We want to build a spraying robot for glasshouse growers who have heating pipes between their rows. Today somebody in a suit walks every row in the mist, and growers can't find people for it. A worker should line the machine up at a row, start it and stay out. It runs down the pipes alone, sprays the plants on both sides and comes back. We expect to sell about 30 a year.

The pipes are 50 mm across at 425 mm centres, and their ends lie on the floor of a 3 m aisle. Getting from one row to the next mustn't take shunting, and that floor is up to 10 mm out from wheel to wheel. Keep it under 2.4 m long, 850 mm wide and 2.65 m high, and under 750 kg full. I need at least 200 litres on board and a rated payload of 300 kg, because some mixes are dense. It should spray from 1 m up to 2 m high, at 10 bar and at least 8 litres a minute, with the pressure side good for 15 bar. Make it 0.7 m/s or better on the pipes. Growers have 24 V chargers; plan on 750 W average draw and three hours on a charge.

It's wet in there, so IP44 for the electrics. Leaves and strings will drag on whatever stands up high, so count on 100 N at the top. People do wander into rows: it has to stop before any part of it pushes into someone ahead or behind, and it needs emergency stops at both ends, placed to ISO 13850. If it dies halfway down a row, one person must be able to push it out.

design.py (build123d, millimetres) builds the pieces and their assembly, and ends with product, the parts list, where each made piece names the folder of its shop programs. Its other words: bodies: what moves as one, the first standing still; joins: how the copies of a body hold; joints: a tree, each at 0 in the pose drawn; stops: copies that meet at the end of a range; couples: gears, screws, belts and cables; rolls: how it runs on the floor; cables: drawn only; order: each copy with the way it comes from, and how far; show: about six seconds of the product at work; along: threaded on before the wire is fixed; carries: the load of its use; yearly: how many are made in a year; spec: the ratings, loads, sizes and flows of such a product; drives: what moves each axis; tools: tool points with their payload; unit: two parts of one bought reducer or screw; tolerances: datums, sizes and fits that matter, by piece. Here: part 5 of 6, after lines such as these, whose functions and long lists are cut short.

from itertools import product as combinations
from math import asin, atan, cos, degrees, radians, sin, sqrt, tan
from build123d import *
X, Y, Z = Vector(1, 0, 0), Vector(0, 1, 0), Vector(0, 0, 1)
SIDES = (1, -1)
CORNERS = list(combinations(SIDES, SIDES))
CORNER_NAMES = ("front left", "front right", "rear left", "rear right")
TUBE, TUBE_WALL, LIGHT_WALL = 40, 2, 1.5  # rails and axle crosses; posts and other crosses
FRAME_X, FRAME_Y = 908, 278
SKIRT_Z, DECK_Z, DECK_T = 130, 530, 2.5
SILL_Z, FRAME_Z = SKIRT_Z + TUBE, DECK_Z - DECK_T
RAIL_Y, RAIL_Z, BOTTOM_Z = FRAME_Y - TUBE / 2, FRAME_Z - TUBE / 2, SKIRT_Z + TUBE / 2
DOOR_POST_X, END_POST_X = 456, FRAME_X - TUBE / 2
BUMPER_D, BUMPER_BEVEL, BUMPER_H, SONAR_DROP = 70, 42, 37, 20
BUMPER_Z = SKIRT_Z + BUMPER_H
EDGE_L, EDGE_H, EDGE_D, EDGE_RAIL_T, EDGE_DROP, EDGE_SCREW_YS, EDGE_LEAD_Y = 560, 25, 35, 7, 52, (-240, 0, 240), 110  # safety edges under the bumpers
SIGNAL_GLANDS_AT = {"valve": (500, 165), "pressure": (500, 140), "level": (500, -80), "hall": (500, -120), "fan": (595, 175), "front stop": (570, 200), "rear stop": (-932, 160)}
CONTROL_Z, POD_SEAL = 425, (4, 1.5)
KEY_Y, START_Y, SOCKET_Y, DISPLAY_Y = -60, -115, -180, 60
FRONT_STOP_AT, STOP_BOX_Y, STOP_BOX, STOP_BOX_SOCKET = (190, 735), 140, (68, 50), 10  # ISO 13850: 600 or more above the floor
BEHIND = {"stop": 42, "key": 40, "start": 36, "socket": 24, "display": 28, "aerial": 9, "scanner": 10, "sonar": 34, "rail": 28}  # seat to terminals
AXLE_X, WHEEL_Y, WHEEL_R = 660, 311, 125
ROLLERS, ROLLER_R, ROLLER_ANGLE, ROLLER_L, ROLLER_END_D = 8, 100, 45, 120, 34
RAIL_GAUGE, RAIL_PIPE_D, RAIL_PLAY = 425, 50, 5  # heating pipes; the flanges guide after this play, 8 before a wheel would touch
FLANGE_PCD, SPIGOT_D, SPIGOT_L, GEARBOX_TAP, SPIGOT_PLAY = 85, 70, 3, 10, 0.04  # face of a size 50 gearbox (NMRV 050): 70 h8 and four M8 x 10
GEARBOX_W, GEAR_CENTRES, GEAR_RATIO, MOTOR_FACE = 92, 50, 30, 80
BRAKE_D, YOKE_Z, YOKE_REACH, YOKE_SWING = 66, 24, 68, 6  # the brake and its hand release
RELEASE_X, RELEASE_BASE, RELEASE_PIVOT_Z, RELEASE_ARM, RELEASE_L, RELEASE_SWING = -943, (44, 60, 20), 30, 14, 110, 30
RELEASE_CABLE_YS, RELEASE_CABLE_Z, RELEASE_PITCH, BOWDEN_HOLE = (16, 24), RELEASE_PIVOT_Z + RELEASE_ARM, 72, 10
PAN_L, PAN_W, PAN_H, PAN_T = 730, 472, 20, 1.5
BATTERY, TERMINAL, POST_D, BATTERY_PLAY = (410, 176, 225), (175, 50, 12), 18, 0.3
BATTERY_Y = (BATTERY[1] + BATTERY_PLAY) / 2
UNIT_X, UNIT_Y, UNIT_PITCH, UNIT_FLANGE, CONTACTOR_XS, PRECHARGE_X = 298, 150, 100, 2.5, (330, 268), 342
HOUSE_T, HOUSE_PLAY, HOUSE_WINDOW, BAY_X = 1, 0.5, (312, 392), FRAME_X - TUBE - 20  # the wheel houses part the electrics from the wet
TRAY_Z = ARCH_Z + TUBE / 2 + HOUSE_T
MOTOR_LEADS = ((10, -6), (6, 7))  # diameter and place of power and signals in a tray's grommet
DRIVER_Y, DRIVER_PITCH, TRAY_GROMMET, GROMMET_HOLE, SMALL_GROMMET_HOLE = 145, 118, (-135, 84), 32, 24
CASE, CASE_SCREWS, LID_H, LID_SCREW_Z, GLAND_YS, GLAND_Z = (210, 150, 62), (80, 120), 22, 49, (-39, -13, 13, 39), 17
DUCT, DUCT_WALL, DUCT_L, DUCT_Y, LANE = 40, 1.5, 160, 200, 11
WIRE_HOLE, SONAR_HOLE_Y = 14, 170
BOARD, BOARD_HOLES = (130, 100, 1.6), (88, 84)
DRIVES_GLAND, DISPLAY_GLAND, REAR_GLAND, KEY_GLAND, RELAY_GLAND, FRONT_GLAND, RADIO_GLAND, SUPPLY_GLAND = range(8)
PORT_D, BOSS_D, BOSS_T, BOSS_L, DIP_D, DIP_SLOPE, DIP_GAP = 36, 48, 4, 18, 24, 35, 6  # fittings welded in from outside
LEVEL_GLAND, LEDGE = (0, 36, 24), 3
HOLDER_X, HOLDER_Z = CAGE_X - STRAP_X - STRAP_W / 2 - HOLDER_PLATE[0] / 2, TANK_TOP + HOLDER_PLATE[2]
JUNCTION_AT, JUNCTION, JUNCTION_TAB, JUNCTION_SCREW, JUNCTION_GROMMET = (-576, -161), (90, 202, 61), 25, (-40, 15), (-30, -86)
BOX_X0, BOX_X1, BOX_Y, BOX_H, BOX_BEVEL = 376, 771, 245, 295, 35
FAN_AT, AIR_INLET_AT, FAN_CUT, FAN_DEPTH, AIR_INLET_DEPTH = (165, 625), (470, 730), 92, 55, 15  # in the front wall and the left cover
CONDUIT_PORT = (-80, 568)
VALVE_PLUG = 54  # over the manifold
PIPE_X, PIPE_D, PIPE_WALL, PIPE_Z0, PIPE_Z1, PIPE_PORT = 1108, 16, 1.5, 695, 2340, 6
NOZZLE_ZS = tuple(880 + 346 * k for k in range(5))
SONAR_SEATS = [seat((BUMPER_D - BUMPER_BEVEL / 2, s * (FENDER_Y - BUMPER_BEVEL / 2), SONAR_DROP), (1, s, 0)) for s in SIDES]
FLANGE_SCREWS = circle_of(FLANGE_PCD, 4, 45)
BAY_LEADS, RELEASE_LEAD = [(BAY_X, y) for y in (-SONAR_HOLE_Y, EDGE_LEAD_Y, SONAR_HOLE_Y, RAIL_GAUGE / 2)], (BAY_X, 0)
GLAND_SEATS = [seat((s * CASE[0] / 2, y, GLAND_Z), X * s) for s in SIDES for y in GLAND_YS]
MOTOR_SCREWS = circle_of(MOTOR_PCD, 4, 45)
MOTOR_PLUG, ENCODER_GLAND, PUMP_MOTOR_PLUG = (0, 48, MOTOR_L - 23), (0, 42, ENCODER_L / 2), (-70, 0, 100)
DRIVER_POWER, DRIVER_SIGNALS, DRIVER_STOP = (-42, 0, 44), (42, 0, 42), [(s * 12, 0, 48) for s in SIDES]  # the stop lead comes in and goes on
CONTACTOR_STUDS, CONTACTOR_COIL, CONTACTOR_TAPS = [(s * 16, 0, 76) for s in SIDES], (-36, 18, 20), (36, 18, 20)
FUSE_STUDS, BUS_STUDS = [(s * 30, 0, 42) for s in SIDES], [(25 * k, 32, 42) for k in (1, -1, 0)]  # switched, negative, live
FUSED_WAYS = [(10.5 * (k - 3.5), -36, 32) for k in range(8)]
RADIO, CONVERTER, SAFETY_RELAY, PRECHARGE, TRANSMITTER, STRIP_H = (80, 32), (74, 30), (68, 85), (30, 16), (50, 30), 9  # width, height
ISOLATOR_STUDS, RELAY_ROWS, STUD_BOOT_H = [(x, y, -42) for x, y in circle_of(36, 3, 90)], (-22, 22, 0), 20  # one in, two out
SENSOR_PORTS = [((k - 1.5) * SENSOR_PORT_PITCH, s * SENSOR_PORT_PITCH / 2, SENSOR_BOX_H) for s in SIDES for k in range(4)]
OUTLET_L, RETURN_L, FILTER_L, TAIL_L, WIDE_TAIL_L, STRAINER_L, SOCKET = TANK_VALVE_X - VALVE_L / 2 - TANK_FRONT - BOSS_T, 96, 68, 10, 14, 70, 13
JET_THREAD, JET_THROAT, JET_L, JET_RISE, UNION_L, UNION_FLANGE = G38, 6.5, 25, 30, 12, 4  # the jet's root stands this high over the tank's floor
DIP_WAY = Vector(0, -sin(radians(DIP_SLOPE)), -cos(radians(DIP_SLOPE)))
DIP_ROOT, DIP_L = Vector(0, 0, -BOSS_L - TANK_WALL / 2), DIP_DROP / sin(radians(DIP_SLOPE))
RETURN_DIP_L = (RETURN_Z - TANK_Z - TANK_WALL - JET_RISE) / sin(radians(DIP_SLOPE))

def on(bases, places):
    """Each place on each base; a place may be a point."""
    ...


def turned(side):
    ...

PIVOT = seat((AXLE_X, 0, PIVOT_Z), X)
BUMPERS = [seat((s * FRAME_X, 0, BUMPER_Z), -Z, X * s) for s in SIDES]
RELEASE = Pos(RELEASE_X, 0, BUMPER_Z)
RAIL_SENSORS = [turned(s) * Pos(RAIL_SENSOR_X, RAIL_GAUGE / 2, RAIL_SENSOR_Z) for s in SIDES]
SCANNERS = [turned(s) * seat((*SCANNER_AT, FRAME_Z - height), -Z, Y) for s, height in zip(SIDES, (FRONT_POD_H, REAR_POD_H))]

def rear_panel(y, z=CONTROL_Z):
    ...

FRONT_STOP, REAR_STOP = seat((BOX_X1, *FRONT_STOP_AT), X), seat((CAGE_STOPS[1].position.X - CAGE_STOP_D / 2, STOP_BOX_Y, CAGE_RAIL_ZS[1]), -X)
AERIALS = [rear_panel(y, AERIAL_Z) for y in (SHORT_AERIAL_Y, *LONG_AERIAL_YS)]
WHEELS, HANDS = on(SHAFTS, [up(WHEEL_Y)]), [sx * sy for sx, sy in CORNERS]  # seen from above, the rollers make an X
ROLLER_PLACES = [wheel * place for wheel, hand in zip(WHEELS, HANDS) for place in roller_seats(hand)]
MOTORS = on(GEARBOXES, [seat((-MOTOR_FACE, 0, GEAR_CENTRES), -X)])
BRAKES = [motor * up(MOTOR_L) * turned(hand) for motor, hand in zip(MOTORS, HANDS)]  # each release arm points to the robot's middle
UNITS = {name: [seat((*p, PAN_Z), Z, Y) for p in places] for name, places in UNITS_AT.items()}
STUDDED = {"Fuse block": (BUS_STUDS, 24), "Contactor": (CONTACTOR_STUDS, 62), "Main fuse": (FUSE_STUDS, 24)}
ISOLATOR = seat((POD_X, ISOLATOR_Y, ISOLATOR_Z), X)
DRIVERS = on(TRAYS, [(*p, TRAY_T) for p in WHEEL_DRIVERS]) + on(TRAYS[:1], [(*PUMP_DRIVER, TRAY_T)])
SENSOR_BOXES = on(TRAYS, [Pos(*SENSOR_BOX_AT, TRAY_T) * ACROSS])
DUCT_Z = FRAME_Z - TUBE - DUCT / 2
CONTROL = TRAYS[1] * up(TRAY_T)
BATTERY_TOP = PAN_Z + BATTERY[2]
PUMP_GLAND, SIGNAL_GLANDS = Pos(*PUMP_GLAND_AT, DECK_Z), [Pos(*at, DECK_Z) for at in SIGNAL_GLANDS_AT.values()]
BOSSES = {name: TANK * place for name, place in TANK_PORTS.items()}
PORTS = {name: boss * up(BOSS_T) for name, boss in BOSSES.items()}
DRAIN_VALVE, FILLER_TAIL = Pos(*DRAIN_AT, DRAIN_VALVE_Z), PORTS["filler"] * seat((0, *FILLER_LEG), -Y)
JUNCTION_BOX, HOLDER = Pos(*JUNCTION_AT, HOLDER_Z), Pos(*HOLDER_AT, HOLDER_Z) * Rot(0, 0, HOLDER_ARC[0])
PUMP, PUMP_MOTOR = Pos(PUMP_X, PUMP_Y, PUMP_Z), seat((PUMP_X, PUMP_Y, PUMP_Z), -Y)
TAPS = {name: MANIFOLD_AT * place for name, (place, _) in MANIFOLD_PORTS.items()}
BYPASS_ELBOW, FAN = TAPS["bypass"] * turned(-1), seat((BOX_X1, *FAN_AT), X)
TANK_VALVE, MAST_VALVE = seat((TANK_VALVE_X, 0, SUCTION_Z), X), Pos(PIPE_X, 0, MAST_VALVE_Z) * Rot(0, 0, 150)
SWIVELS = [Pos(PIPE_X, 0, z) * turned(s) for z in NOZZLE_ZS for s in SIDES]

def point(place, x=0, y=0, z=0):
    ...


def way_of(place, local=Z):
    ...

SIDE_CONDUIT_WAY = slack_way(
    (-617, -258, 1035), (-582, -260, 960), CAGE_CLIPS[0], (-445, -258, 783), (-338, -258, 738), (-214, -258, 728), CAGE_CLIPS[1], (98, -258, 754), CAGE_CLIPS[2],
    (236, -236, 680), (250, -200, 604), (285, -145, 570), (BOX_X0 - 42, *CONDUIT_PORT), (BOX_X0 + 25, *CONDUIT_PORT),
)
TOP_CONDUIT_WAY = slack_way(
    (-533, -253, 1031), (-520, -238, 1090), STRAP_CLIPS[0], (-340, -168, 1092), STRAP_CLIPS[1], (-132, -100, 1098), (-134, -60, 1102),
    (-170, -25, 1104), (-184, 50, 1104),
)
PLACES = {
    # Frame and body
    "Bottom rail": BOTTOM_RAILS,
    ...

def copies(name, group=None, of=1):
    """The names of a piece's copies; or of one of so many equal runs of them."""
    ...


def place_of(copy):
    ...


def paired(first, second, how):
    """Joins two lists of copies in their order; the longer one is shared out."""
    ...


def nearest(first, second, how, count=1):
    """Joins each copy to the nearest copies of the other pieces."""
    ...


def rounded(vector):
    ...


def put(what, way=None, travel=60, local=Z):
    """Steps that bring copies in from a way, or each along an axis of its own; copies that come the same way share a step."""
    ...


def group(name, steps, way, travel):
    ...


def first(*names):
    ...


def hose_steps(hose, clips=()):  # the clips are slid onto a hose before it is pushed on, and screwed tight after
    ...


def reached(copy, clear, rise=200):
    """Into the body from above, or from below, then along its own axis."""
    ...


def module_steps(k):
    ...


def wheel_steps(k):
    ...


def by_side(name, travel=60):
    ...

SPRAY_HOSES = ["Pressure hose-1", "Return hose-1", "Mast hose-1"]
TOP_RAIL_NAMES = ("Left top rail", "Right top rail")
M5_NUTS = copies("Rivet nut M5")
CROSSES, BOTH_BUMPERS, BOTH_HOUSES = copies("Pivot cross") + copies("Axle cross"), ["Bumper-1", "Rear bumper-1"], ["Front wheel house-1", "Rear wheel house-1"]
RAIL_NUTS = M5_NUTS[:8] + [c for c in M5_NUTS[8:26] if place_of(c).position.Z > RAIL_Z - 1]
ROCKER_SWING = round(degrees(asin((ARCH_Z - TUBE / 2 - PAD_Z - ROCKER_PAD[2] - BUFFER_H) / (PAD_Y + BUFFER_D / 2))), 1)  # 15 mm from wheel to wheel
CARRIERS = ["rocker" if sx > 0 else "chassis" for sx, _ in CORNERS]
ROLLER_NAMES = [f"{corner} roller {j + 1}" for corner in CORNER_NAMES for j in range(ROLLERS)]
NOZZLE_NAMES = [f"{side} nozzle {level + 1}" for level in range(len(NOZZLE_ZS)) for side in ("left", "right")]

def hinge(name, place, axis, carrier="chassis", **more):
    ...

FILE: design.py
JOINTS = [
    hinge("rocker", PIVOT, X, range=[-ROCKER_SWING, ROCKER_SWING], holds_by="load"),  # the floor sets it; on a level one it stays put
    *[hinge(f"{corner} wheel", WHEELS[k], Y, CARRIERS[k]) for k, corner in enumerate(CORNER_NAMES)],
    *[hinge(f"{corner} rotor", MOTORS[k], way_of(MOTORS[k]), CARRIERS[k]) for k, corner in enumerate(CORNER_NAMES)],
    hinge("release lever", PLACES["Release lever"][0], -Y, range=[0, RELEASE_SWING], holds_by=["Release lever-1", "Release base-1"]),
    *[hinge(f"{corner} brake release", PLACES["Brake yoke"][k], way_of(BRAKES[k], Y) * -CORNERS[k][0], CARRIERS[k], range=[0, YOKE_SWING]) for k, corner in enumerate(CORNER_NAMES)],
    *[hinge(name, ROLLER_PLACES[k], way_of(ROLLER_PLACES[k]), f"{CORNER_NAMES[k // ROLLERS]} wheel") for k, name in enumerate(ROLLER_NAMES)],
    *[hinge(name, SWIVELS[k], way_of(SWIVELS[k], X), range=[-45, 45], holds_by=[f"Nozzle swivel-{k + 1}", f"Nozzle body-{k // 2 + 1}"]) for k, name in enumerate(NOZZLE_NAMES)],
    hinge("pump", PUMP_MOTOR, Y),
    hinge("tank valve", TANK_VALVE, Z, range=[0, 90], holds_by=["Tank valve ball-1", "Tank valve-1"]),
    hinge("drain valve", DRAIN_VALVE, Y, range=[0, 90], holds_by=["Drain valve ball-1", "Drain valve-1"]),
    hinge("mast valve", MAST_VALVE, way_of(MAST_VALVE, Y), range=[0, 90], holds_by=["Mast valve ball-1", "Mast valve-1"]),
    hinge("pressure knob", TAPS["regulator"], X, holds_by=["Regulator knob-1", "Regulator-1"]),  # it screws in over several turns, between stops inside the unit
]

JOINS = [
    # Frame and body: MIG, with the panels stitched on
    *nearest("Bottom cross", ["Bottom rail"], "weld", 2),
    *nearest("Door post", ["Bottom rail"], "weld"),
    *nearest("End post", ["End cross"], "weld"),
    *paired("Arch rail", "Door post", "weld"),
    *paired("Arch rail", "End post", "weld"),
    *nearest(CROSSES, ["Arch rail"], "weld", 2),
    *paired("Pivot boss", "Pivot cross", "weld"),
    *paired("Module pad", "Axle cross", "weld"),
    *nearest(copies("Door post") + copies("End post"), TOP_RAIL_NAMES, "weld"),

    *nearest("Top cross", TOP_RAIL_NAMES, "weld", 2),
    *paired("Floor pan", "Bottom cross", "weld"),
    *paired("Battery stop", "Floor pan", "weld"),
    *paired(BOTH_HOUSES, "Arch rail", "weld"),  # stitched, and the seams sealed
    *paired(BOTH_HOUSES, "Floor pan", "weld"),
    ["Drain sleeve-1", "Rear wheel house-1", "weld"],
    *paired("Sensor bracket", "End cross", "weld"),
    *[join for name in ("Door post", "End post", "Arch rail", "Fender") for join in paired("Side panel", name, "weld")],
    *paired("Fender face", "Fender", "weld"),
    *paired("Sill", "Bottom rail", "weld"),
    *nearest("Fender", ["Sill"], "weld"),
    *paired(BOTH_BUMPERS, "Fender", "weld"),
    *paired(BOTH_BUMPERS, "End cross", "weld"),
    *paired("Pod post", "End post", "weld"),
    *nearest(RAIL_NUTS + copies("Rivet nut M8"), TOP_RAIL_NAMES, "crimp"),
    *nearest([c for c in M5_NUTS[8:26] if c not in RAIL_NUTS], ["Door post"], "crimp"),
    *paired(M5_NUTS[26:34], "End post", "crimp"),
    *paired(M5_NUTS[34:42], CROSSES, "crimp"),
    *paired(M5_NUTS[42:50], copies("Top cross")[2:], "crimp"),
    *paired(M5_NUTS[50:], "Bottom rail", "crimp"),
    *paired("Pod seal", "Deck", "glue"),
    # Rocker, drive modules and wheels
    *paired(copies("Rocker pad") + copies("Rocker sleeve"), "Rocker beam", "weld"),
    *nearest("Rocker buffer", ["Rocker pad"], "glue"),
    *paired("Pivot bush", "Rocker sleeve", "press"),
    *paired("Pivot shim", "Pivot boss", "glue"),  # stuck on, so that they stay while the rocker is lifted in
    *paired("Pivot lock pin", ["Pivot boss-1", "Pivot pin-1"], "press"),
    *paired("Module pin", "Module bracket", "press"),
    *paired("Module gusset", "Module bracket", "weld"),
    *paired("Shaft bearing inner ring", "Wheel shaft", "press"),
    *paired("Shaft bearing outer ring", "Bearing housing", "press"),
    *paired("Wheel bearing inner ring", "Wheel shaft", "press"),
    *paired("Wheel bearing outer ring", "Bearing housing", "press"),
    *paired("Circlip", "Bearing housing", "snap"),
    *paired("Shaft seal", "Bearing housing", "press"),
    *paired("Hub dowel", "Wheel hub", "press"),
    *paired("Roller tread", "Roller core", "overmould"),
    *paired("Roller bearing outer ring", "Roller core", "press"),
    *paired("Roller shim", "Roller bearing inner ring", "glue"),  # picked to suit the gap, and stuck on so that they go in with the roller
    # Clinch parts and grommets
    *paired(copies("Pan clinch nut M4") + copies("Pan clinch nut M6"), "Floor pan", "press"),
    *nearest("Tray clinch nut", ["Front tray", "Rear tray"], "press"),
    *nearest("Tray grommet", ["Front tray", "Rear tray"], "snap"),
    *paired(copies("Case clinch nut") + copies("Board standoff"), "Control case", "press"),
    *paired("Deck clinch nut", "Deck", "press"),
    *paired("Hood clinch nut", "Hood", "press"),
    *paired(["Holder stud-1", "Holder clinch nut-1"], "Holder plate", "press"),
    *paired("Isolator clinch nut", "Front pod", "press"),
    *paired("Release clinch nut", "Rear bumper", "press"),
    *paired(copies("Roof grommet")[: len(BAY_LEADS)], "Front wheel house", "snap"),
    *paired(copies("Roof grommet")[len(BAY_LEADS) :], "Rear wheel house", "snap"),
    *paired("Junction clinch nut", "Junction base", "press"),
    *paired("Junction grommet", "Junction base", "snap"),
    *paired(copies("Hood grommet") + copies("Suction grommet"), "Hood", "snap"),
    *paired("Air grommet", ["Left box cover-1", "Right box cover-1"], "snap"),
    ["Filter fan-1", "Hood-1", "snap"],
    ["Inlet filter-1", "Left box cover-1", "snap"],
    *paired(copies("Bay filter") + copies("Top vent"), "Vented door", "snap"),
    *paired("Frame grommet", "End cross", "snap"),
    *paired("Cross grommet", "Bottom cross", "snap"),
    *paired("Battery pad", "Battery stop", "glue"),
    *paired("Terminal boot", "Battery", "press"),
    *paired("Stud boot", [c for name, (tops, _) in STUDDED.items() for c in copies(name) for _ in tops] + ["Isolator-1"] * 3, "press"),
    ["Lid gasket-1", "Control lid-1", "glue"],
    ["Display-1", "Rear pod-1", "snap"],
    # Cage and tank
    *nearest(copies("Cage rail") + copies("Cage top rail") + copies("Cage end rail") + ["Cage stop-1", "Rear cage stop-1"], ["Cage post"], "weld", 2),
    *nearest("Cage stile", ["Cage rail", "Cage top rail"], "weld", 2),
    *nearest(copies("Cage tab") + copies("Cage foot", 0, 3), ["Cage post"], "weld"),
    *nearest(copies("Cage foot", 1, 3), ["Cage rail"], "weld"),
    *paired(copies("Cage foot", 2, 3), "Cage tab", "weld"),
    *paired("Stop box rivet nut", "Rear cage stop", "crimp"),
    ["Tank mat-1", "Deck-1", "glue"],
    *paired("Tank pad", ["Cage stop-1", "Rear cage stop-1"], "glue"),
    *paired(["Tank neck-1", "Suction foot-1", "Return foot-1", "Drain boss-1", *copies("Tank boss")], "Tank", "weld"),
    ["Fill basket-1", "Tank neck-1", "rests"],
    *paired(["Tank strap-2", "Holder band-1", "Junction base-1"], "Holder plate", "weld"),  # the seam on the strap is dressed flush; no weld bead is drawn
    ["Holder rim-1", "Holder band-1", "weld"],
    *paired("Conduit clip", ["Cage stile-8", "Cage rail-4", "Cage post-2", "Tank strap-1"], "glue"),
    ["Conduit tie-1", "Tank strap-2", "glue"],
    *paired(copies("Conduit clip")[:3], "Side conduit", "tie"),  # ratchet cable ties, drawn as one piece with their bases
    *paired(["Conduit clip-4", "Conduit tie-1"], "Top conduit", "tie"),
    ["Spare clip base-1", "Cage rail-4", "glue"],
    # Pump box and hoses
    *paired("Hood cleat", "Hood", "weld"),
    *paired("Cleat rivet nut", "Hood cleat", "crimp"),
    *paired("Suction hose", ["Strainer-1", "Pump-1"], "press"),
    *paired("Pressure hose", ["Pump-1", "Hose tail-1"], "press"),
    *paired("Return hose", ["Bypass elbow-1", "Return fitting-1"], "press"),
    *paired("Mast hose", ["Line filter-1", "Mast valve-1"], "press"),
    *paired("Filler hose", ["Filler tail-1", "Filler plug-1"], "press"),
    *paired("Suction hose clip", ["Suction hose-1", "Filler hose-1"], "clamp"),
    *paired("Hose clip", SPRAY_HOSES, "clamp"),
    *paired(["Probe flange-1", "Probe lug-1"], "Probe arm", "weld"),
    ["Probe plug-1", "Probe arm-1", "press"],
    ["Probe flange-1", "Hood-1", "rests"],  # the arm's far end lies on the hood too
    # Mast: TIG
    *paired(["Mast post-1", "Left mast foot-1", "Right mast foot-1"], "Mast beam", "weld"),
    *paired("Pipe arm", "Mast post", "weld"),
    *paired("Clamp plate", "Pipe arm", "weld"),
    ["Mast plug-1", "Mast post-1", "press"],
    *paired(copies("Pipe clamp") + copies("Nozzle body"), "Nozzle pipe", "clamp"),
    *paired(["Pipe cap-1", "Mast valve-1"], "Nozzle pipe", "crimp"),  # compression fittings: a nut draws a ferrule onto the pipe
]

FRAME_STEPS = [
    *first(*copies("Bottom rail")),
    *put("Bottom cross", Z),
    *put("Door post", Z),
    *put("Arch rail", Z, 260),
    *group("front end", first("End cross-1") + put(copies("End post", 0, 2), Z) + put(["Sensor bracket-1"], -X), X, 100),
    *group("rear end", first("End cross-2") + put(copies("End post", 1, 2), Z) + put(["Sensor bracket-2"], X), -X, 100),
    *put(CROSSES, Z, 260),
    *put("Pivot boss", travel=50),
    *put("Module pad", -Z, 160),
    *group("floor", first("Floor pan-1") + put("Battery stop", Z) + put("Pan clinch nut M4") + put("Pan clinch nut M6"), Z, 340),
    *put(BOTH_HOUSES, Z, 340),
    *put("Drain sleeve"),
    *put(["Left top rail-1", "Right top rail-1"], Z),
    *put("Top cross", Z),
    *by_side("Sill"),
    *by_side("Side panel", 110),
    *by_side("Fender", 110),
    *by_side("Fender face"),
    *put("Bumper", X),
    *group("rear bumper", first("Rear bumper-1") + put("Release clinch nut", travel=20), -X, 60),
    *put("Pod post", local=X),
    *put("Rivet nut M5", travel=30),
    *put("Rivet nut M8", travel=30),
]

ROCKER_STEPS = [
    *first("Rocker beam-1"),
    *put("Rocker pad", -Z),
    *put("Rocker sleeve", X, 130),
    *put("Pivot bush", travel=20),
    *put("Rocker buffer", Z, 20),
]

CONTROL_CASE_STEPS = [
    *first("Control case-1"),
    *put("Board standoff", -Z, 20),
    *put("Case clinch nut", travel=20),
    *put("Case socket", travel=35, local=-Z),
    *put(copies("Gland nut")[:-1], travel=35),
]


def tray_steps(k):
    tray_name = ("Front tray-1", "Rear tray-1")[k]
    here = lambda name: [c for c in copies(name) if SIDES[k] * place_of(c).position.X > 0]
    steps = first(tray_name) + put(here("Tray clinch nut"), travel=20) + put(here("Tray grommet"), travel=30)
    steps += put(here("Sensor box")) + put(here("Sensor box screw"))
    if k:
        steps += group("control case", CONTROL_CASE_STEPS, Z, 40) + put("Case screw", travel=80) + put("Controller board", travel=70) + put("Board screw", travel=70)
        steps += group("control lid", first("Control lid-1") + put("Lid gasket", travel=30), Z, 60) + put("Lid screw", travel=30)
    steps += put(here("Motor driver"), travel=80) + put(here("Driver screw"), travel=80)
    name = tray_name[:-2].lower()
    return [{"group": name, "steps": steps}, {"put": ["@" + name], "path": [[0, 0, 10], [SIDES[k] * 520, 0, 0]]}]  # in through the end, as for service


FRONT_POD_STEPS = [
    *first("Front pod-1"),
    *put("Isolator clinch nut", travel=20),
    *put("Isolator", travel=50),
    *put("Isolator screw", travel=20),
    *put(copies("Stud boot")[-3:], travel=25),
    *put(["Laser scanner-1"], travel=15),
    *put(copies("Scanner screw", 0, 2), travel=30),
]
REAR_POD_STEPS = [
    *first("Rear pod-1"),
    *put(["Laser scanner-2"], travel=15),
    *put(copies("Scanner screw", 1, 2), travel=30),
    *put(["Key switch-1", "Start button-1", "Charging socket-1", "Display-1"], travel=70),
    *put(copies("Panel nut")[1:]),
    *put(copies("Short aerial") + copies("Long aerial"), travel=30),
    *put("Aerial nut", travel=12),
]
DECK_STEPS = [
    *first("Deck-1"),
    *put("Deck clinch nut", travel=20),
    *put("Pod seal", -Z, 20),
    *put(copies("Cable gland") + copies("Signal gland"), travel=20),
    *put(copies("Gland nut")[-1:] + copies("Signal gland nut"), travel=20),
]
ELECTRIC_STEPS = [
    *[reached(copy, 12, -100) for copy in copies("Frame grommet") + copies("Cross grommet")],
    *put("Roof grommet", travel=30),
    *put("Cable duct", -Z, 50),
    *put("Duct screw"),
    *put("Ultrasonic sensor"),
    *put("Rail sensor", -Z),
    *put("Sensor nut", travel=40),
    *[{"put": [copy], "path": [[0, 0, 35], [0, -s * 70, 0], [0, 0, -160]]} for copy, s in zip(copies("Rail sensor nut")[::2], SIDES)],
    *put(copies("Rail sensor nut")[1::2], travel=40),
    *[step for k in range(2) for step in put([f"Edge rail-{k + 1}", f"Safety edge-{k + 1}"])],
    *put("Edge screw", travel=30),
    *put([c for name in UNITS for c in copies(name)], travel=380),
    *put("Unit screw", travel=380),
    *put(copies("Stud boot")[:-3], travel=25),
    *put("Battery pad", Z, 30),
    *[{"put": [f"Battery-{k + 1}"], "path": [[0, 0, 30], [0, s * 400, 0]]} for k, s in enumerate(SIDES)],
    *put("Terminal boot", travel=20),
    *put("Tie rod", travel=380),
    *put("Tie rod lock nut", travel=260),
    *put("Battery clamp", travel=150),
    *put("Tie rod nut", travel=150),
    *tray_steps(0),
    *tray_steps(1),
    *put("Tray screw", travel=250),
    *group("deck", DECK_STEPS, Z, 150),
    *put("Deck screw", travel=30),
    *put(["Front cover-1", "Rear cover-1"], travel=90),
    *put("Cover screw", travel=90),
    *put(["Release base-1", "Release lever-1"], Z),
    *put("Release screw"),
    *group("front pod", FRONT_POD_STEPS, X, 90),
    *group("rear pod", REAR_POD_STEPS, -X, 90),
    *put("Pod screw", travel=30),
]

CAGE_STEPS = [
    *first(*copies("Cage post")),
    *put(["Cage stop-1", "Rear cage stop-1"], travel=250),
    *put("Cage rail"),
    *put("Cage top rail"),
    *put("Cage end rail"),
    *put("Cage stile"),
    *put("Cage tab"),
    *by_side("Cage foot"),
    *put("Stop box rivet nut", travel=20),
]
HOLDER_STEPS = [
    *first("Tank strap-2"),
    *group("holder plate", first("Holder plate-1") + put("Holder stud", -Z, 45) + put("Holder clinch nut", travel=20), Z, 60),
    *put("Holder band"),
    *put("Holder rim"),
    *group("junction base", first("Junction base-1") + put("Junction clinch nut", travel=20), Z, 60),
    *put("Junction grommet"),
    *put("Level transmitter"),
    *put("Transmitter screw"),
    *put("Junction cover", Z, 80),
    *put("Junction screw", travel=20),
    *put("Holder wing nut", travel=20),
]
VESSEL_STEPS = [
    *first("Tank-1"),
    *put(["Tank neck-1", "Drain boss-1", *copies("Tank boss")]),
    {"put": ["Suction foot-1"], "path": [[BOSS_L, 0, 0], rounded(way_of(BOSSES["outlet"], -DIP_WAY) * (DIP_L + 2 * DIP_D))]},
    {"group": "return foot", "steps": first("Return foot-1") + put("Mixing jet", travel=20)},
    {"put": ["@return foot"], "path": [[BOSS_L, 0, 0], rounded(way_of(BOSSES["return"], -DIP_WAY) * (RETURN_DIP_L + JET_L + DIP_D))]},
]
TANK_STEPS = [
    *put("Tank mat"),
    *group("cage", CAGE_STEPS, Z, 150),
    *put(copies("Deck washer")[:6], travel=450),
    *put(copies("Deck bolt")[:6], travel=470),
    *group("tank", VESSEL_STEPS, Z, 480),
    *put("Tank pad", Z, 40),
    *put(["Tank outlet-1", "Return fitting-1", "Filler elbow-1", "Level sensor-1"], travel=90),
    *put("Filler tail", travel=20),
    *put("Fill basket", travel=200),
    *put("Tank lid"),
    *put("Vent cap"),
    *put(["Tank strap-1"], travel=250),
    *group("holder", HOLDER_STEPS, Z, 250),
    *put("Strap screw", travel=20),
    *put(copies("Conduit clip") + ["Conduit tie-1", "Spare clip base-1"]),
    *put(["Tank valve-1", "Tank valve ball-1"], X, 30),
    *put(["Strainer-1", "Union nut-1"], X, 30),
    *put(["Stop box-1", "Stop box button-1"]),
    *put("Stop box screw"),
    *hose_steps("Filler hose-1", copies("Suction hose clip", 1, 2)),
    *put("Filler plug", travel=35),
    *put("Drain pipe", travel=420),
    {"put": ["Drain valve-1", "Drain valve ball-1"], "path": [[0, 0, -SOCKET - 3], [0, 260, 0]]},
    *put("Drain spout", travel=30),
]

PUMP_STEPS = [
    *first("Pump base-1"),
    *put(["Pump motor-1", "Pump motor rotor-1"], Z),
    *put("Foot screw", travel=140),
    *put(["Pump-1", "Pump crank-1"], Y, 160),
    *put("Pump screw", travel=180),
]
MANIFOLD_STEPS = [
    *first("Manifold-1"),
    *put(["Hose tail-1", "Bypass elbow-1"], travel=40),
    *put(["Solenoid valve-1", "Solenoid seal-1", "Solenoid neck seal-1"]),
    *put("Pressure transducer", travel=40),
]
HOOD_STEPS = [
    *first("Hood-1"),
    *by_side("Hood cleat"),
    *put("Hood clinch nut", travel=20),
    *put("Hood screw", travel=20),
    *put("Cleat rivet nut", travel=20),
    *group("manifold", MANIFOLD_STEPS, -Z, 280),
    *put("Manifold screw", travel=30),
    *put(["Line filter-1", "Pressure gauge-1"], travel=30),
    *put(["Regulator-1", "Regulator knob-1", "Regulator seal-1", "Regulator neck seal-1"], travel=45),
    *put(["Stop button-1", "Filter fan-1"], travel=70),
    *put(["Panel nut-1"]),
    *put(copies("Hood grommet") + copies("Suction grommet"), travel=20),
]
PIPE_STEPS = [
    *first("Nozzle pipe-1"),
    *[step for k in range(len(NOZZLE_ZS)) for step in put(copies("Nozzle body", k, 5) + copies("Nozzle swivel", k, 5), Z, PIPE_Z1 - NOZZLE_ZS[k] + 30)],
    *put("Collar screw", travel=50),
    *put("Nozzle tip", travel=20),
    *put("Pipe cap"),
    *put(["Mast valve-1", "Mast valve ball-1"], -Z),
]
MAST_STEPS = [
    *first("Mast beam-1"),
    *put("Mast post", Z),
    *by_side("Left mast foot"),
    *by_side("Right mast foot"),
    *put("Pipe arm", X),
    *put("Clamp plate"),
    *put("Mast plug"),
    *put("Platform"),
    *put("Mast bolt"),
    *put("Mast nut"),
    *put(copies("Pipe clamp", 0, 2), X),
    *group("nozzle pipe", PIPE_STEPS, X, 90),
    *put(copies("Pipe clamp", 1, 2), X),
    *put("Clamp screw"),
]
SPRAY_STEPS = [
    *put("Rubber mount"),
    *group("pump set", PUMP_STEPS, Z, 200),
    *put("Mount screw", travel=150),
    *group("hood", HOOD_STEPS, Z, 320),
    *group("mast", MAST_STEPS, X, 220),
    *hose_steps("Suction hose-1", copies("Suction hose clip", 0, 2)),
    *[step for k, hose in enumerate(SPRAY_HOSES) for step in hose_steps(hose, copies("Hose clip", k, 3))],
    *hose_steps("Side conduit-1"),
    *hose_steps("Top conduit-1"),
    *put(["Left box cover-1"], Y),
    *put(["Right box cover-1"], -Y),
    *put(copies("Air grommet") + copies("Inlet filter"), travel=20),
    *put("Box screw", travel=20),
    *put(copies("Deck washer")[6:]),
    *put(copies("Deck bolt")[6:]),
    *group("probe", first("Probe arm-1") + put("Probe flange") + put("Probe lug", local=Y) + put("Probe plug"), Z, 60),
]

ORDER = [
    *FRAME_STEPS,
    *put("Pivot shim", travel=20),
    *group("rocker", ROCKER_STEPS, -Z, 170),
    *put("Pivot pin", travel=260),
    *put("Pivot lock pin", travel=30),
    *[step for k in range(4) for step in module_steps(k)],
    *[step for k in range(4) for step in wheel_steps(k)],
    *ELECTRIC_STEPS,
    *TANK_STEPS,
    *SPRAY_STEPS,
    *put("Side door", travel=120),
    *group("vented door", first("Vented door-1") + put(copies("Bay filter") + copies("Top vent"), travel=20), Y, 120),
    *put("Door screw", travel=120),
]

# ---------------------------------------------------------------- cables, inside the body

RED, SHEATH, SIGNAL, MOTOR_SHEATH = "red plastic", "black rubber", "grey plastic", "orange plastic"
LEFT, RIGHT = SIDES


def stations(points, radius):
    """Straight runs between the points, with a bend at each: where each run starts and ends, and its direction."""
    points = [Vector(p) for p in points]
    ways = [(b - a).normalized() for a, b in zip(points, points[1:])]
    found = [(points[0], ways[0])]
    for corner, before, after in zip(points[1:], ways, ways[1:]):
        setback = radius * tan(radians(before.get_angle(after)) / 2)
        found += [(corner - before * setback, before), (corner + after * setback, after)] * (setback > 0.01)
    return found + [(points[-1], ways[-1])]


def laid(d, finish, found, start=(), end=()):
    """start, end: the bodies of the first and the last stations, where they are not on the chassis."""
    bodies = [*start, *["chassis"] * (len(found) - len(start) - len(end)), *end]
    return {"d": d, "finish": finish, "through": [[body, [round(v, 1) for v in at], rounded(way)] for body, (at, way) in zip(bodies, found)]}


def cable(d, finish, *points, bend=3.5, **bodies):
    return laid(d, finish, stations(points, bend * d), **bodies)


def in_conduit(d, before, way, after):
    count = round(way.length / 40)
    inside = [(way @ (k / count), way % (k / count)) for k in range(1, count)]
    lead_in, lead_out = [*before, way @ 0 - way % 0 * 12, way @ 0], [way @ 1, way @ 1 + way % 1 * 14, *after]
    return laid(d, SHEATH, stations(lead_in, 3.5 * d) + inside + stations(lead_out, 3.5 * d))


def over(at, z):
    return Vector(Vector(at).X, Vector(at).Y, z)


def bridge(start, end, z):
    return [start, over(start, z), over(end, z), end]


def ducted(start, end, side, across, up_down):
    """Up from start, along one of the nine lanes of a side's ducts, and down to end."""
    y, z = side * DUCT_Y + across * LANE, DUCT_Z + up_down * LANE
    riser = lambda at: [at] + [over(at, z)] * (abs(at.Y - y) > 2 * DUCT and at.Z < z - DUCT) + [Vector(at.X, y, z)]
    return riser(Vector(start)) + riser(Vector(end))[::-1]


def from_board(gland):
    """From a plug on the board out through its gland, to where the cable turns up."""
    place = CONTROL * GLAND_SEATS[gland]
    return [point(place, z=(BOARD[0] - CASE[0]) / 2 - 3), point(place, z=57)]


def from_panel(place, kind):
    return [point(place, z=-BEHIND[kind]), point(place, z=-110)]


def strip_of(place, size, x, y=0):
    return point(place, x, y, size[1] + STRIP_H)


def driver_plug(k, strip, slot):
    """Slots count outward from the robot's middle."""
    at = point(DRIVERS[k], *strip)
    return at + Y * (25 * slot * (1 if at.Y > -1 else -1))


def stop_plug(k, pin):
    return point(DRIVERS[k], *DRIVER_STOP[pin])


(FUSE_BLOCK,), CONTACTORS, (MAIN_FUSE,), (PRECHARGE_AT,), (RADIO_AT,), (CONVERTER_AT,), (RELAY_AT,) = UNITS.values()
WAYS = [point(FUSE_BLOCK, *p) for p in FUSED_WAYS]
FRONT_PORTS, REAR_PORTS = ([point(box, *p) for p in SENSOR_PORTS] for box in SENSOR_BOXES)
DRIVER_OF, PUMP_DRIVER_NO = (0, 1, 3, 2), 4  # by corner
PUMP_HOLE, HOLES = PUMP_GLAND.position, {name: gland.position for name, gland in zip(SIGNAL_GLANDS_AT, SIGNAL_GLANDS)}
RELAY_INPUTS = [strip_of(RELAY_AT, SAFETY_RELAY, 12 * k, y) for y in RELAY_ROWS for k in range(-2, 3)]  # the front row, the rear row, the middle one
LOW, MIDDLE, HIGH = TRAY_Z + 80, TRAY_Z + 100, TRAY_Z + 120  # heights at which cables cross the trays


def pole(side, end):
    """The middle of a battery's post, at the height of its cable."""
    return Vector(end * TERMINAL[0], side * (BATTERY_Y + TERMINAL[1]), BATTERY_TOP + TERMINAL[2] / 2 + 1)


def battery_lead(finish, side, stud):
    return cable(11, finish, pole(side, 1) + X * 9, over(stud, pole(side, 1).Z), stud)


def isolator_lead(k, stud):
    tip = point(ISOLATOR, *ISOLATOR_STUDS[k])
    return cable(11, RED, tip, Vector(DOOR_POST_X - TUBE, tip.Y, tip.Z), over(stud, tip.Z), stud)


def motor_cables(k):
    (sx, sy), driver = CORNERS[k], DRIVER_OF[k]
    grommet = Vector(sx * (AXLE_X + TRAY_GROMMET[0]), sy * TRAY_GROMMET[1], TRAY_Z)
    power, signals = (grommet + Y * (y * sy) for _, y in MOTOR_LEADS)
    plug, gland = point(MOTORS[k], *MOTOR_PLUG), point(PLACES["Motor encoder"][k], *ENCODER_GLAND)
    return [
        cable(10, MOTOR_SHEATH, plug, plug + Z * 14, *bridge(power - Z * 25, driver_plug(driver, DRIVER_POWER, -1), MIDDLE), start=[CARRIERS[k]] * 2),
        cable(6, SIGNAL, gland, gland + Z * 35, *bridge(over(signals, gland.Z + 35), driver_plug(driver, DRIVER_SIGNALS, -1), LOW), start=[CARRIERS[k]] * 3),
    ]


def release_cable(k):
    """From the lever's cross pin along the middle to a brake's yoke; those of the front brakes pass under the floor pan."""
    (sx, sy), yoke = CORNERS[k], point(PLACES["Brake yoke"][k], YOKE_REACH) - X * 2
    pin, wall, behind_cross = (point(RELEASE, x, sy * RELEASE_CABLE_YS[sx < 0], RELEASE_CABLE_Z) for x in (3, RELEASE_BASE[0] / 2 - 6, -BAY_X - RELEASE_X - 20))
    if sx > 0:
        way = [(x, yoke.Y, z) for x, z in ((60 - BAY_X, BOTTOM_Z), (PAN_L / 2 + 5, BOTTOM_Z), (PAN_L / 2 + 40, yoke.Z))]
    else:
        way = [(-AXLE_X - 110, yoke.Y, yoke.Z)]
    found = [(pin, X), *stations([wall, behind_cross, *way, yoke], 25)]
    return laid(5, SHEATH, found, ["release lever"], [CARRIERS[k], f"{CORNER_NAMES[k]} brake release"])


def end_cables(k, ports):
    """Two ultrasonic switches through the end cross, the rail switch, and the scanner's warning field."""
    end, sonars = turned(SIDES[k]), on(BUMPERS[k : k + 1], SONAR_SEATS)
    rail = point(RAIL_SENSORS[k], z=BEHIND["rail"])
    found = [cable(5, SIGNAL, rail, rail + Z * 50, *bridge(point(end, BAY_X, RAIL_GAUGE / 2, SILL_Z + 70), ports[3], LOW))]
    for sonar, port in zip(sonars, ports[5:7]):
        y = SONAR_HOLE_Y * (1 if sonar.position.Y > 0 else -1)
        hole = [Vector(SIDES[k] * x, y, BOTTOM_Z) for x in (FRAME_X + 35, BAY_X)]
        found.append(cable(5, SIGNAL, point(sonar, z=-BEHIND["sonar"]), point(sonar, z=-48), hole[0], *bridge(hole[1], port, LOW - 10)))
    return found + [cable(4, SIGNAL, *bridge(point(SCANNERS[k], 0, 2.3, -BEHIND["scanner"]), ports[4], MIDDLE))]


def to_relay(d, points, terminal, *lane):
    """On from the points, through a lane of the left ducts, to the safety relay."""
    return cable(d, SIGNAL, *points[:-1], *ducted(points[-1], RELAY_INPUTS[terminal], LEFT, *lane))


def guard_cables(k):
    """The safety edge and the scanner's stop field of one end."""
    end = turned(SIDES[k])
    edge = [point(end, x, EDGE_LEAD_Y, z) for x, z in ((FRAME_X + BUMPER_D, BUMPER_Z - EDGE_DROP), (BAY_X, BUMPER_Z - EDGE_DROP), (BAY_X, HIGH))]
    scanner = point(SCANNERS[k], 0, -2.3, -BEHIND["scanner"])
    inside = [scanner, over(scanner, HIGH - 10), point(end, BAY_X - 40, -DUCT_Y, HIGH - 10)]
    return [
        to_relay(5, [*edge, Vector(SIDES[k] * (AXLE_X + 120), DUCT_Y, HIGH)], 5 * k + 3, 0, 0),
        to_relay(4, [*inside, Vector(SIDES[k] * AXLE_X, DUCT_Y - LANE, HIGH - 10)], 5 * k + 2, -1, 1),
    ]


def valve_cable(top, hole, offset, port):
    return cable(5, SIGNAL, *bridge(top, over(hole, HIGH + offset), DECK_Z + BOX_H - 22 + offset / 2), over(port, HIGH + offset), port)


def box_cable(d, finish, terminal, hole, z, plug):
    """From a terminal in the pump box that faces the rear, down through the deck to the pump's driver."""
    return cable(d, finish, terminal, terminal - X * 20, over(hole, terminal.Z), *bridge(hole, plug, z)[1:])


def into_junction(offset, x):
    hole = point(JUNCTION_BOX, JUNCTION_GROMMET[0] + offset, JUNCTION_GROMMET[1], -9)
    return bridge(strip_of(PLACES["Level transmitter"][0], TRANSMITTER, x), hole, HOLDER_Z + JUNCTION[2] - 6)


def to_duct(gland, end, side, across, up_down):
    """From an inner gland up, and into the ducts over the batteries."""
    board, z = from_board(gland), DUCT_Z + up_down * LANE
    return [*board, over(board[1], z), *ducted((50 - UNIT_X, side * DUCT_Y, z), end, side, across, up_down)[1:]]


def from_rear(place, kind, end, side, across, up_down):
    return [*from_panel(place, kind), *ducted((-AXLE_X, side * DUCT_Y, DUCT_Z), end, side, across, up_down)[1:]]


def to_panel(gland, place, kind):
    board = from_board(gland)
    return [*board, over(board[1], CONTROL_Z), *from_panel(place, kind)[::-1]]


def to_strip(gland, end, z):
    return [from_board(gland)[0], *bridge(from_board(gland)[1], end, z)]


REAR_STOP_GLAND, RELEASE_SWITCH = point(REAR_STOP, 0, -STOP_BOX[0] / 2 - 14, STOP_BOX[1] / 2), point(RELEASE, RELEASE_BASE[0] / 2, 0, RELEASE_BASE[2] / 2)
PUMP_TERMINAL, LEVEL_PLUG = point(PUMP_MOTOR, *PUMP_MOTOR_PLUG), point(PORTS["level"], *LEVEL_GLAND)
FAN_TERMINAL, CONVERTER_INPUT = point(FAN, FAN_CUT / 2 - 10, 10 - FAN_CUT / 2, -FAN_DEPTH), strip_of(CONVERTER_AT, CONVERTER, 20)

# Rails
#   24 V live: two 12 V 120 Ah batteries in series, 150 A main fuse and the isolator on the front pod, 35 mm2 as far as the fuse block;
#     it feeds the charging socket (30 A fuse, 2 x 4 mm2), the controller (5 A fuse, 2 x 1 mm2) and the safety relay's contacts (5 A fuse, 2 x 1 mm2).
#     Every stud has a boot.
#   24 V drives: after two contactors in series, 150 A; five ways on 2 x 4 mm2, one to each driver (30 A lasting, 60 A peak); slow fuses of 30 A, 40 A for the pump.
#     The first contactor closes at once; the second 0.5 s later, when the 10 ohm resistor across it has charged the drivers with 2.5 A at most.
#   24 V brakes: through two contacts of the safety relay, 2.2 A, on the stop leads to each driver's brake supply; the drivers' link can't hold a brake off.
#   24 V control: after the key switch, on the controller board, 2 A; safety relay, display, converter, sensors and spray valve.
#   12 V: converter, 2.5 A; radio receiver.  5 V and 3.3 V: on the board, 0.2 A.
# Loads and inputs
#   Wheel motors (21 A rated, 56 A peak): own driver, orange cable of 3 x 4 mm2; brake (0.5 A) and encoder: the same driver, grey cable.
#   Pump motor (26 A): the fifth driver, orange cable of 3 x 4 mm2; its Hall encoder: a grey cable; the box's fan (0.2 A): that driver's brake output.
#   The drivers hang on one CAN line from the board's J6, with an enable core, and on two stop leads of 6 x 0.75 mm2 (brake supply, two channels of safe torque off).
#   Safety relay, two channels each: both stop buttons, both safety edges, the stop fields of both scanners, the radio remote's stop, and the switch of the brakes'
#     release lever. Any of them cuts torque, brake supply and both contactors' coils, so that the brakes fall in within 75 ms, until the lever lifts them.
#     The start button resets it, if both contactors' mirror contacts have closed. It reports to J3.
#   The scanners look ahead and behind. Sideways travel and turning are for lining up: at 0.2 m/s, and only while the worker holds the remote's key.
#   Front sensor box, on J5: two ultrasonic switches, rail switch, the scanner's warning field, pressure, level, and the spray valve (0.42 A, switched by Q2).
#   Rear sensor box, on J8: two ultrasonic switches, rail switch and the scanner's warning field. In a warning field the robot creeps at 0.2 m/s.
#   Display: J7.  Converter and radio: J4.  Key switch: J2.  Supply: J1.
#   The case's M12 sockets are keyed apart like the board's: J1 T-coded, J2 L-coded, J3 D-coded, J6 B-coded; A-coded are J4 and J7 with 5 poles, J8 with 8 and J5 with 12.
CABLES = [
    # Batteries to fuse block
    cable(11, SHEATH, pole(LEFT, -1) - Y * 9, pole(RIGHT, -1) + Y * 9),
    battery_lead(RED, LEFT, point(MAIN_FUSE, *FUSE_STUDS[0])),
    battery_lead(SHEATH, RIGHT, point(FUSE_BLOCK, *BUS_STUDS[1])),
    isolator_lead(0, point(MAIN_FUSE, *FUSE_STUDS[1])),
    isolator_lead(1, point(CONTACTORS[0], *CONTACTOR_STUDS[0])),
    cable(11, RED, *bridge(point(CONTACTORS[0], *CONTACTOR_STUDS[1]), point(CONTACTORS[1], *CONTACTOR_STUDS[0]), TRAY_Z), bend=3.1),
    cable(11, RED, *bridge(point(CONTACTORS[1], *CONTACTOR_STUDS[1]), point(FUSE_BLOCK, *BUS_STUDS[0]), TRAY_Z)),
    cable(5, RED, *bridge(point(CONTACTORS[1], *CONTACTOR_TAPS), strip_of(PRECHARGE_AT, PRECHARGE, -20), TRAY_Z - 40)),
    isolator_lead(2, point(FUSE_BLOCK, *BUS_STUDS[2])),
    # Fuse block to drivers, controller and charging socket
    *[
        cable(10, SHEATH, *ducted(WAYS[way], driver_plug(driver, DRIVER_POWER, 1), RIGHT, *lane))
        for way, driver, lane in ((0, 2, (-1, -1)), (1, 3, (0, -1)), (2, 1, (-1, -1)), (3, PUMP_DRIVER_NO, (0, 0)), (4, 0, (1, 1)))
    ],
    cable(10, SHEATH, *from_rear(rear_panel(SOCKET_Y), "socket", WAYS[5], RIGHT, -1, 0)),
    cable(6, SHEATH, *to_duct(SUPPLY_GLAND, WAYS[6], RIGHT, 1, -1)),
    # Motors
    *[found for k in range(4) for found in motor_cables(k)],
    box_cable(10, MOTOR_SHEATH, PUMP_TERMINAL - Y * 15, PUMP_HOLE, HIGH, driver_plug(PUMP_DRIVER_NO, DRIVER_POWER, -1)),
    box_cable(6, SIGNAL, PUMP_TERMINAL + Y * 10, HOLES["hall"], HIGH + 12, driver_plug(PUMP_DRIVER_NO, DRIVER_SIGNALS, -1)),
    box_cable(5, SIGNAL, FAN_TERMINAL, HOLES["fan"], HIGH + 22, driver_plug(PUMP_DRIVER_NO, DRIVER_POWER, 0)),
    *[release_cable(k) for k in range(4)],
    # CAN, from driver to driver
    cable(6, SIGNAL, *to_strip(DRIVES_GLAND, driver_plug(2, DRIVER_SIGNALS, 1), MIDDLE)),
    *[cable(6, SIGNAL, *bridge(driver_plug(a, DRIVER_SIGNALS, 0), driver_plug(b, DRIVER_SIGNALS, slot), LOW + 10)) for a, b, slot in ((2, 3, 0), (0, 4, 1), (4, 1, 0))],
    cable(6, SIGNAL, *ducted(driver_plug(3, DRIVER_SIGNALS, 1), driver_plug(0, DRIVER_SIGNALS, 1), LEFT, 1, 0)),
    # Stop circuit
    cable(6, SIGNAL, *to_strip(RELAY_GLAND, RELAY_INPUTS[0], LOW)),
    to_relay(5, [point(CONTACTORS[0], *CONTACTOR_COIL)], 1, -1, -1),
    to_relay(5, [point(CONTACTORS[1], *CONTACTOR_COIL)], 14, 1, -1),
    to_relay(6, [WAYS[7]], 13, 1, 1),
    to_relay(6, [stop_plug(0, 0)], 12, -1, 0),
    to_relay(6, [stop_plug(3, 0)], 11, -1, -1),
    *[cable(6, SIGNAL, *bridge(stop_plug(a, k), stop_plug(b, k), LOW + 10)) for a, b, k in ((0, PUMP_DRIVER_NO, 1), (PUMP_DRIVER_NO, 1, 0), (3, 2, 1))],
    cable(5, SIGNAL, *bridge(strip_of(RADIO_AT, RADIO, -26), RELAY_INPUTS[10], TRAY_Z + 20)),
    to_relay(5, [*from_panel(FRONT_STOP, "stop"), over(HOLES["front stop"], FRONT_STOP_AT[1]), HOLES["front stop"]], 4, 0, -1),
    to_relay(5, [REAR_STOP_GLAND, REAR_STOP_GLAND - Z * 40, HOLES["rear stop"] + Z * 70, over(HOLES["rear stop"], HIGH - 10), Vector(-AXLE_X - 60, DUCT_Y + LANE, HIGH - 10)], 9, 1, -1),
    cable(5, SIGNAL, *from_rear(rear_panel(START_Y), "start", RELAY_INPUTS[6], LEFT, -1, 0)),
    to_relay(5, [RELEASE_SWITCH, Vector(-BAY_X, 0, RELEASE_SWITCH.Z), Vector(-BAY_X, 0, HIGH + 15), Vector(-AXLE_X + 60, DUCT_Y + LANE, HIGH + 15)], 5, 1, 1),
    *guard_cables(0),
    *guard_cables(1),
    # Panel and radio
    cable(6, SIGNAL, *to_panel(KEY_GLAND, rear_panel(KEY_Y), "key")),
    cable(6, SIGNAL, *to_panel(DISPLAY_GLAND, rear_panel(DISPLAY_Y), "display")),
    cable(6, SIGNAL, *to_strip(RADIO_GLAND, CONVERTER_INPUT, LOW)),
    cable(6, SIGNAL, *bridge(strip_of(CONVERTER_AT, CONVERTER, -20), strip_of(RADIO_AT, RADIO, 25), TRAY_Z - 40)),
    *[
        cable(3, SHEATH, point(aerial, z=-BEHIND["aerial"]), point(aerial, z=-28), *bridge(point(aerial, z=-50), strip_of(RADIO_AT, RADIO, 12 * k - 12), HIGH + 20)[1:])
        for k, aerial in enumerate(AERIALS)
    ],
    # Sensors and valve
    cable(8, SIGNAL, *to_duct(FRONT_GLAND, FRONT_PORTS[7], LEFT, 0, 1)),
    cable(7, SIGNAL, *to_strip(REAR_GLAND, REAR_PORTS[0], LOW)),
    *end_cables(0, FRONT_PORTS),
    *end_cables(1, REAR_PORTS),

    valve_cable(point(TAPS["solenoid"], z=VALVE_PLUG), HOLES["valve"], 5, FRONT_PORTS[2]),
    valve_cable(point(TAPS["transducer"], z=VALVE_PLUG), HOLES["pressure"], -5, FRONT_PORTS[1]),
    in_conduit(3.5, into_junction(-2, -20), SIDE_CONDUIT_WAY, [over(HOLES["level"], CONDUIT_PORT[1]), *bridge(HOLES["level"], FRONT_PORTS[0], HIGH + 15)[1:]]),
    in_conduit(3.5, [*into_junction(2, 0)[:3], (-604, -249, 1040), (-560, -255, 1020)], TOP_CONDUIT_WAY, [LEVEL_PLUG + (-45, 55, 0), LEVEL_PLUG + Y * 55, LEVEL_PLUG]),
]


# ---------------------------------------------------------------- pieces

ORANGE, GREY, BLACK, PIPE_GREY, ZINC = "#e2581c paint", "#8e8884 anodised aluminium", "black plastic", "#85808a plastic", "zinc steel"
ROLLER_BEARING = "double-row ball bearing 30/8-2RS, 8 x 22 x 11"
WHEEL_BEARING = "double-row angular ball bearing 3205-2RS, 25 x 52 x 20.6"
GEARBOX = "hypoid gearbox 30:1, back-drivable, size 50 mounting, hollow shaft 25, sealed"
WHEEL_MOTOR = "brushless servo motor 24 V 400 W, 3000 rpm, 1.27 N m, IP65, with 2 N m hand-release spring brake and 1024-pulse encoder"
RELEASE_UNIT = "latching release lever for four Bowden cables, with a switch"
SAFETY_EDGE = "pressure-sensitive safety edge 25 x 35 x 560 on its rail, IP65, ISO 13856-2"
STOP_STATION = "emergency stop button in its box, IP66, two break contacts"
PUMP_DRIVE = "brushless motor 24 V 500 W, 1500 rpm, 3.2 N m, with Hall encoder"
DIAPHRAGM_PUMP = "three-diaphragm pump 18 L/min at 10 bar, FKM, with a 14 bar safety valve"
REGULATOR = "cartridge pressure relief valve M20 x 1.5, 2 to 12 bar, 30 L/min, with its own ceramic seat, FKM"
SOLENOID = "pilot-operated cartridge solenoid valve M20 x 1.5, 24 V 10 W, 0.5 to 20 bar, normally closed, with its own seat, FKM"
STRAINER = "Y strainer 50 mesh, G1 fly nut with FKM gasket to 19 mm hose"
NOZZLE_HOLDER = "double swivel nozzle holder with anti-drip checks and friction detents, clamps on 16 mm pipe"
AIR_FILTER = "snap-in air filter IP54 for a 92 x 92 cut-out"
DRAIN_COCK = "ball valve G3/4 with a neck extension, FKM"


def male(size, start, end, at=(0, 0), along=Z):
    return {"male": True, "d": size[0], "pitch": size[1], "from": rounded(Vector(at) + along * start), "to": rounded(Vector(at) + along * end)}


def female(size, start, end, at=(0, 0), along=Z):
    return {**male(size, start, end, at, along), "male": False}


def made(folder, material, finish, **more):
    return {"folder": folder, "material": material, "finish": finish, **more}


def standard(name, finish=ZINC):
    return {"bought": name, "finish": finish}


def unit(name, finish, material, grams, threads=(), **more):
    return {"bought": name, "finish": finish, "material": material, "grams": grams, **({"threads": threads} if threads else {}), **more}


def held(datums, *features):
    return {"general": "ISO 2768-mK", "datums": [rounded(at) for at in datums], "features": list(features)}


def fit(d, z, size, at=(0, 0), **more):
    """A round face of this diameter about Z, at a height."""
    return {"at": rounded((at[0], at[1] - d / 2, z)), "size": size, **more}


def length_held(radius, length, *fits):
    """Two end faces whose distance is held to 0.05."""
    return held([(0, radius, -length / 2)], {"at": rounded((0, radius, length / 2)), "place": 0.05}, *fits)


GEARBOX_THREADS = [
    *[female((8, 1.25), GEARBOX_W / 2, GEARBOX_W / 2 - GEARBOX_TAP, (x, 0, z), Y * s) for x, z in FLANGE_SCREWS for s in SIDES],
    *[female((6, 1), -MOTOR_FACE, 14 - MOTOR_FACE, (0, y, GEAR_CENTRES + z), X) for y, z in MOTOR_SCREWS],
]

product = {
    "name": "Greenhouse spraying robot",
    "yearly": 30,
    "pieces": {
        "Bottom rail": made("bottom_rail", "mild steel S235", ORANGE),
        "Bottom cross": made("bottom_cross", "mild steel S235", ORANGE),
        "End cross": made("end_cross", "mild steel S235", ORANGE),
        "Door post": made("door_post", "mild steel S235", ORANGE),
        "End post": made("end_post", "mild steel S235", ORANGE),
        "Arch rail": made("arch_rail", "mild steel S235", ORANGE),
        "Pivot cross": made("pivot_cross", "mild steel S235", ORANGE),
        "Pivot boss": made("pivot_boss", "mild steel S235", ORANGE),
        "Axle cross": made("axle_cross", "mild steel S235", ORANGE),
        "Module pad": made("module_pad", "mild steel S235", ORANGE),
        "Left top rail": made("left_top_rail", "mild steel S235", ORANGE),
        "Right top rail": made("right_top_rail", "mild steel S235", ORANGE),
        "Top cross": made("top_cross", "mild steel S235", ORANGE),
        "Floor pan": made("floor_pan", "steel DC01", ORANGE),
        "Battery stop": made("battery_stop", "mild steel S235", ORANGE),
        "Front wheel house": made("front_wheel_house", "steel DC01", ORANGE),
        "Rear wheel house": made("rear_wheel_house", "steel DC01", ORANGE),
        "Drain sleeve": made("drain_sleeve", "mild steel S235", ORANGE),
        "Sensor bracket": made("sensor_bracket", "mild steel S235", ORANGE),
        "Side panel": made("side_panel", "steel DC01", ORANGE),
        "Fender": made("fender", "steel DC01", ORANGE),
        "Fender face": made("fender_face", "steel DC01", ORANGE),
        "Sill": made("sill", "steel DC01", ORANGE),
        "Bumper": made("bumper", "steel DC01", ORANGE),
        "Rear bumper": made("rear_bumper", "steel DC01", ORANGE),
        "Pod post": made("pod_post", "mild steel S235", ORANGE),
        "Pod screw": standard("ISO7380 M5x12", "stainless steel"),
        "Front pod": made("front_pod", "steel DC01", ORANGE),
        "Rear pod": made("rear_pod", "steel DC01", ORANGE),
        "Deck": made("deck", "mild steel S235", ORANGE),
        "Pod seal": unit("self-adhesive foam tape 4 x 1.5", "black rubber", "EPDM foam", 1),  # drawn free; the pod squeezes it to 1
        "Side door": made("side_door", "steel DC01", ORANGE),
        "Vented door": made("vented_door", "steel DC01", ORANGE),
        "Bay filter": unit(AIR_FILTER, "light grey plastic", "ABS", 70),
        "Top vent": unit("snap-in vent plug 16 with mesh, IP54", "black rubber", "rubber EPDM", 1),
        "Front cover": made("front_cover", "steel DC01", ORANGE),
        "Rear cover": made("rear_cover", "steel DC01", ORANGE),
        "Rivet nut M5": unit("thin-head rivet nut M5", ZINC, "steel", 2, [female((5, 0.8), 0, -11)]),
        "Rivet nut M8": unit("thin-head rivet nut M8", ZINC, "steel", 5, [female((8, 1.25), 0, -14)]),
        "Deck screw": standard("ISO7380 M5x12", "stainless steel"),
        "Door screw": standard("ISO7380 M5x12", ORANGE),
        "Cover screw": standard("ISO7380 M5x12", "stainless steel"),
        "Deck washer": standard("ISO7089 M8", "stainless steel"),
        "Deck bolt": standard("ISO4017 M8x20 with thread lock", "stainless steel"),
        "Rocker beam": made("rocker_beam", "mild steel S235", ORANGE),
        "Rocker pad": made("rocker_pad", "mild steel S235", ORANGE),
        "Rocker sleeve": made("rocker_sleeve", "mild steel S235", ORANGE),
        "Rocker buffer": unit("self-adhesive rubber buffer 30 x 5 with an 8 mm hole, 80 Shore A", "black rubber", "rubber EPDM", 4),
        "Pivot bush": unit("flanged dry bush ISO 3547, 14 x 16 x 17", "bronze", "bronze", 8),
        "Pivot shim": unit("shim ring DIN 988, 14 x 20 x 1.5", "stainless steel", "stainless steel 304", 2),
        "Pivot pin": made("pivot_pin", "alloy steel 42CrMo4", "nickel"),
        "Pivot lock pin": unit("spring pin ISO 8752 5 x 20", "blackened steel", "spring steel", 2),
        "Module bracket": made("module_bracket", "structural steel S355", ORANGE),
        "Module gusset": made("module_gusset", "structural steel S355", ORANGE),
        "Module washer": standard("ISO7089 M10"),
        "Module screw": standard("ISO4762 M10x20 with thread lock"),
        "Module pin": unit("spring pin ISO 8752 6 x 14", "blackened steel", "spring steel", 2),
        "Bearing housing": made("bearing_housing", "aluminium 6061-T6", "aluminium"),
        "Housing screw": standard("ISO4762 M8x25 with thread lock"),
        "Wheel shaft": made("wheel_shaft", "alloy steel 42CrMo4", "blackened steel"),
        "Shaft bearing inner ring": standard("BEARING 6205", "steel"),
        "Shaft bearing outer ring": standard("BEARING 6205", "steel"),
        "Wheel bearing inner ring": unit(WHEEL_BEARING, "steel", "bearing steel 100Cr6", 55),
        "Wheel bearing outer ring": unit(WHEEL_BEARING, "steel", "bearing steel 100Cr6", 125),
        "Circlip": unit("circlip DIN 472 52 x 2", "blackened steel", "spring steel", 8, flexible=True),
        "Shaft seal": unit("radial shaft seal 32 x 45 x 7", "black rubber", "rubber NBR", 9),
        "Seal sleeve": made("seal_sleeve", "stainless steel 304", "stainless steel"),
        "Key": unit("parallel key DIN 6885 A 8 x 7 x 50", "steel", "steel C45", 21),
        "Gearbox": unit(GEARBOX, "#8fa0b0 paint", "aluminium", 2100, GEARBOX_THREADS),
        "Gearbox output": unit(GEARBOX, "steel", "steel", 1000),
        "Gearbox input": unit(GEARBOX, "steel", "steel", 350),
        "Wheel motor": unit(WHEEL_MOTOR, "black paint", "aluminium", 1500),
        "Wheel motor rotor": unit(WHEEL_MOTOR, "steel", "steel", 650),
        "Motor brake": unit(WHEEL_MOTOR, "dark grey paint", "steel", 600),
        "Brake yoke": unit(WHEEL_MOTOR, ZINC, "steel", 50),
        "Motor encoder": unit(WHEEL_MOTOR, BLACK, "PA6-GF30", 100),
        "Motor screw": standard("ISO4762 M6x20 with thread lock"),
        "Release base": unit(RELEASE_UNIT, "black paint", "aluminium", 140),
        "Release lever": unit(RELEASE_UNIT, "red plastic", "PA6-GF30", 40),
        "Release clinch nut": standard("CLINCH M6"),
        "Release screw": standard("ISO7380 M6x12", "stainless steel"),
        "Wheel hub": made("wheel_hub", "aluminium 6061-T6", GREY),
        "Hub dowel": standard("ISO2338 6x20", "steel"),
        "Right-hand disc": made("right_hand_disc", "aluminium 6061-T6", GREY),
        "Left-hand disc": made("left_hand_disc", "aluminium 6061-T6", GREY),
        "Disc screw": standard("ISO4762 M6x25 with thread lock"),
        "Rail roller": made("rail_roller", "PA6", "#e6e0cc plastic"),
        "Roller sleeve": unit("spacer sleeve 6.4 x 10 x 20", ZINC, "steel", 7),
        "Clamp ring": made("clamp_ring", "stainless steel 304", "stainless steel"),
        "Rail roller screw": standard("ISO4762 M6x50 with thread lock"),
        "Roller core": made("roller_core", "aluminium 6061-T6", "aluminium"),
        "Roller tread": made("roller_tread", "TPU", "#2c2823 plastic"),
        "Roller spacer": made("roller_spacer", "steel C45", "blackened steel"),
        "Roller bearing inner ring": unit(ROLLER_BEARING, "steel", "bearing steel 100Cr6", 5),
        "Roller bearing outer ring": unit(ROLLER_BEARING, "steel", "bearing steel 100Cr6", 15),
        "Roller shim": unit("shim ring 8 x 12 x 1", "stainless steel", "stainless steel 304", 0.5),
        "Roller axle screw": standard("ISO4762 M8x150 with thread lock"),
        "Roller nut": standard("ISO4032 M8"),
        "End washer": made("end_washer", "stainless steel 304", "stainless steel"),
        "End screw": standard("ISO4762 M10x25 with thread lock"),
        "Battery": unit("AGM lead-acid battery 12 V 120 Ah", "dark grey plastic", "ABS", 33000),
        "Battery pad": unit("self-adhesive foam pad 100 x 20 x 8", "black rubber", "EPDM foam", 3),
        "Terminal boot": unit("battery terminal boot", "black rubber", "rubber EPDM", 6),
        "Battery clamp": made("battery_clamp", "mild steel S235", ORANGE),
        "Tie rod": standard("ROD M6x250"),
        "Tie rod lock nut": standard("ISO4032 M6"),
        "Tie rod nut": standard("ISO7040 M6"),
        "Pan clinch nut M6": standard("CLINCH M6"),
        "Pan clinch nut M4": standard("CLINCH M4"),
        "Fuse block": unit("fuse block 24 V 150 A, 5 switched and 3 live ways, with negative bus", BLACK, "PBT-GF30 V0", 280),
        "Contactor": unit("sealed DC contactor 24 V 150 A with mirror contact and precharge taps", BLACK, "PBT-GF30 V0", 430),
        "Main fuse": unit("fuse 150 A in its holder", "red plastic", "PBT-GF30 V0", 130),
        "Precharge resistor": unit("precharge resistor 10 ohm 100 W in an aluminium case", "aluminium", "aluminium", 90),
        "Radio receiver": unit("radio remote and Wi-Fi receiver 12 V 3 W, CAN, two-channel stop output, three SMA ports", "dark grey paint", "aluminium", 260),
        "Converter": unit("DC-DC converter 24 V to 12 V 30 W", "aluminium", "aluminium", 280),
        "Safety relay": unit("safety relay 24 V, eight two-channel inputs, six safe contacts 6 A (one delayed), manual reset", "yellow plastic", "PC V0", 300),
        "Isolator": unit("panel battery isolator switch 24 V 200 A, IP66, lockable", "red plastic", "PBT-GF30 V0", 220),
        "Isolator clinch nut": standard("CLINCH M4"),
        "Isolator screw": standard("ISO7380 M4x8", "stainless steel"),
        "Stud boot": unit("stud terminal boot", "black rubber", "rubber EPDM", 3),
        "Unit screw": standard("ISO7380 M4x8"),
        "Roof grommet": unit("open grommet 14 x 6", "black rubber", "rubber EPDM", 1),
        "Front tray": made("front_tray", "aluminium 5052-H32", "aluminium"),
        "Rear tray": made("rear_tray", "aluminium 5052-H32", "aluminium"),
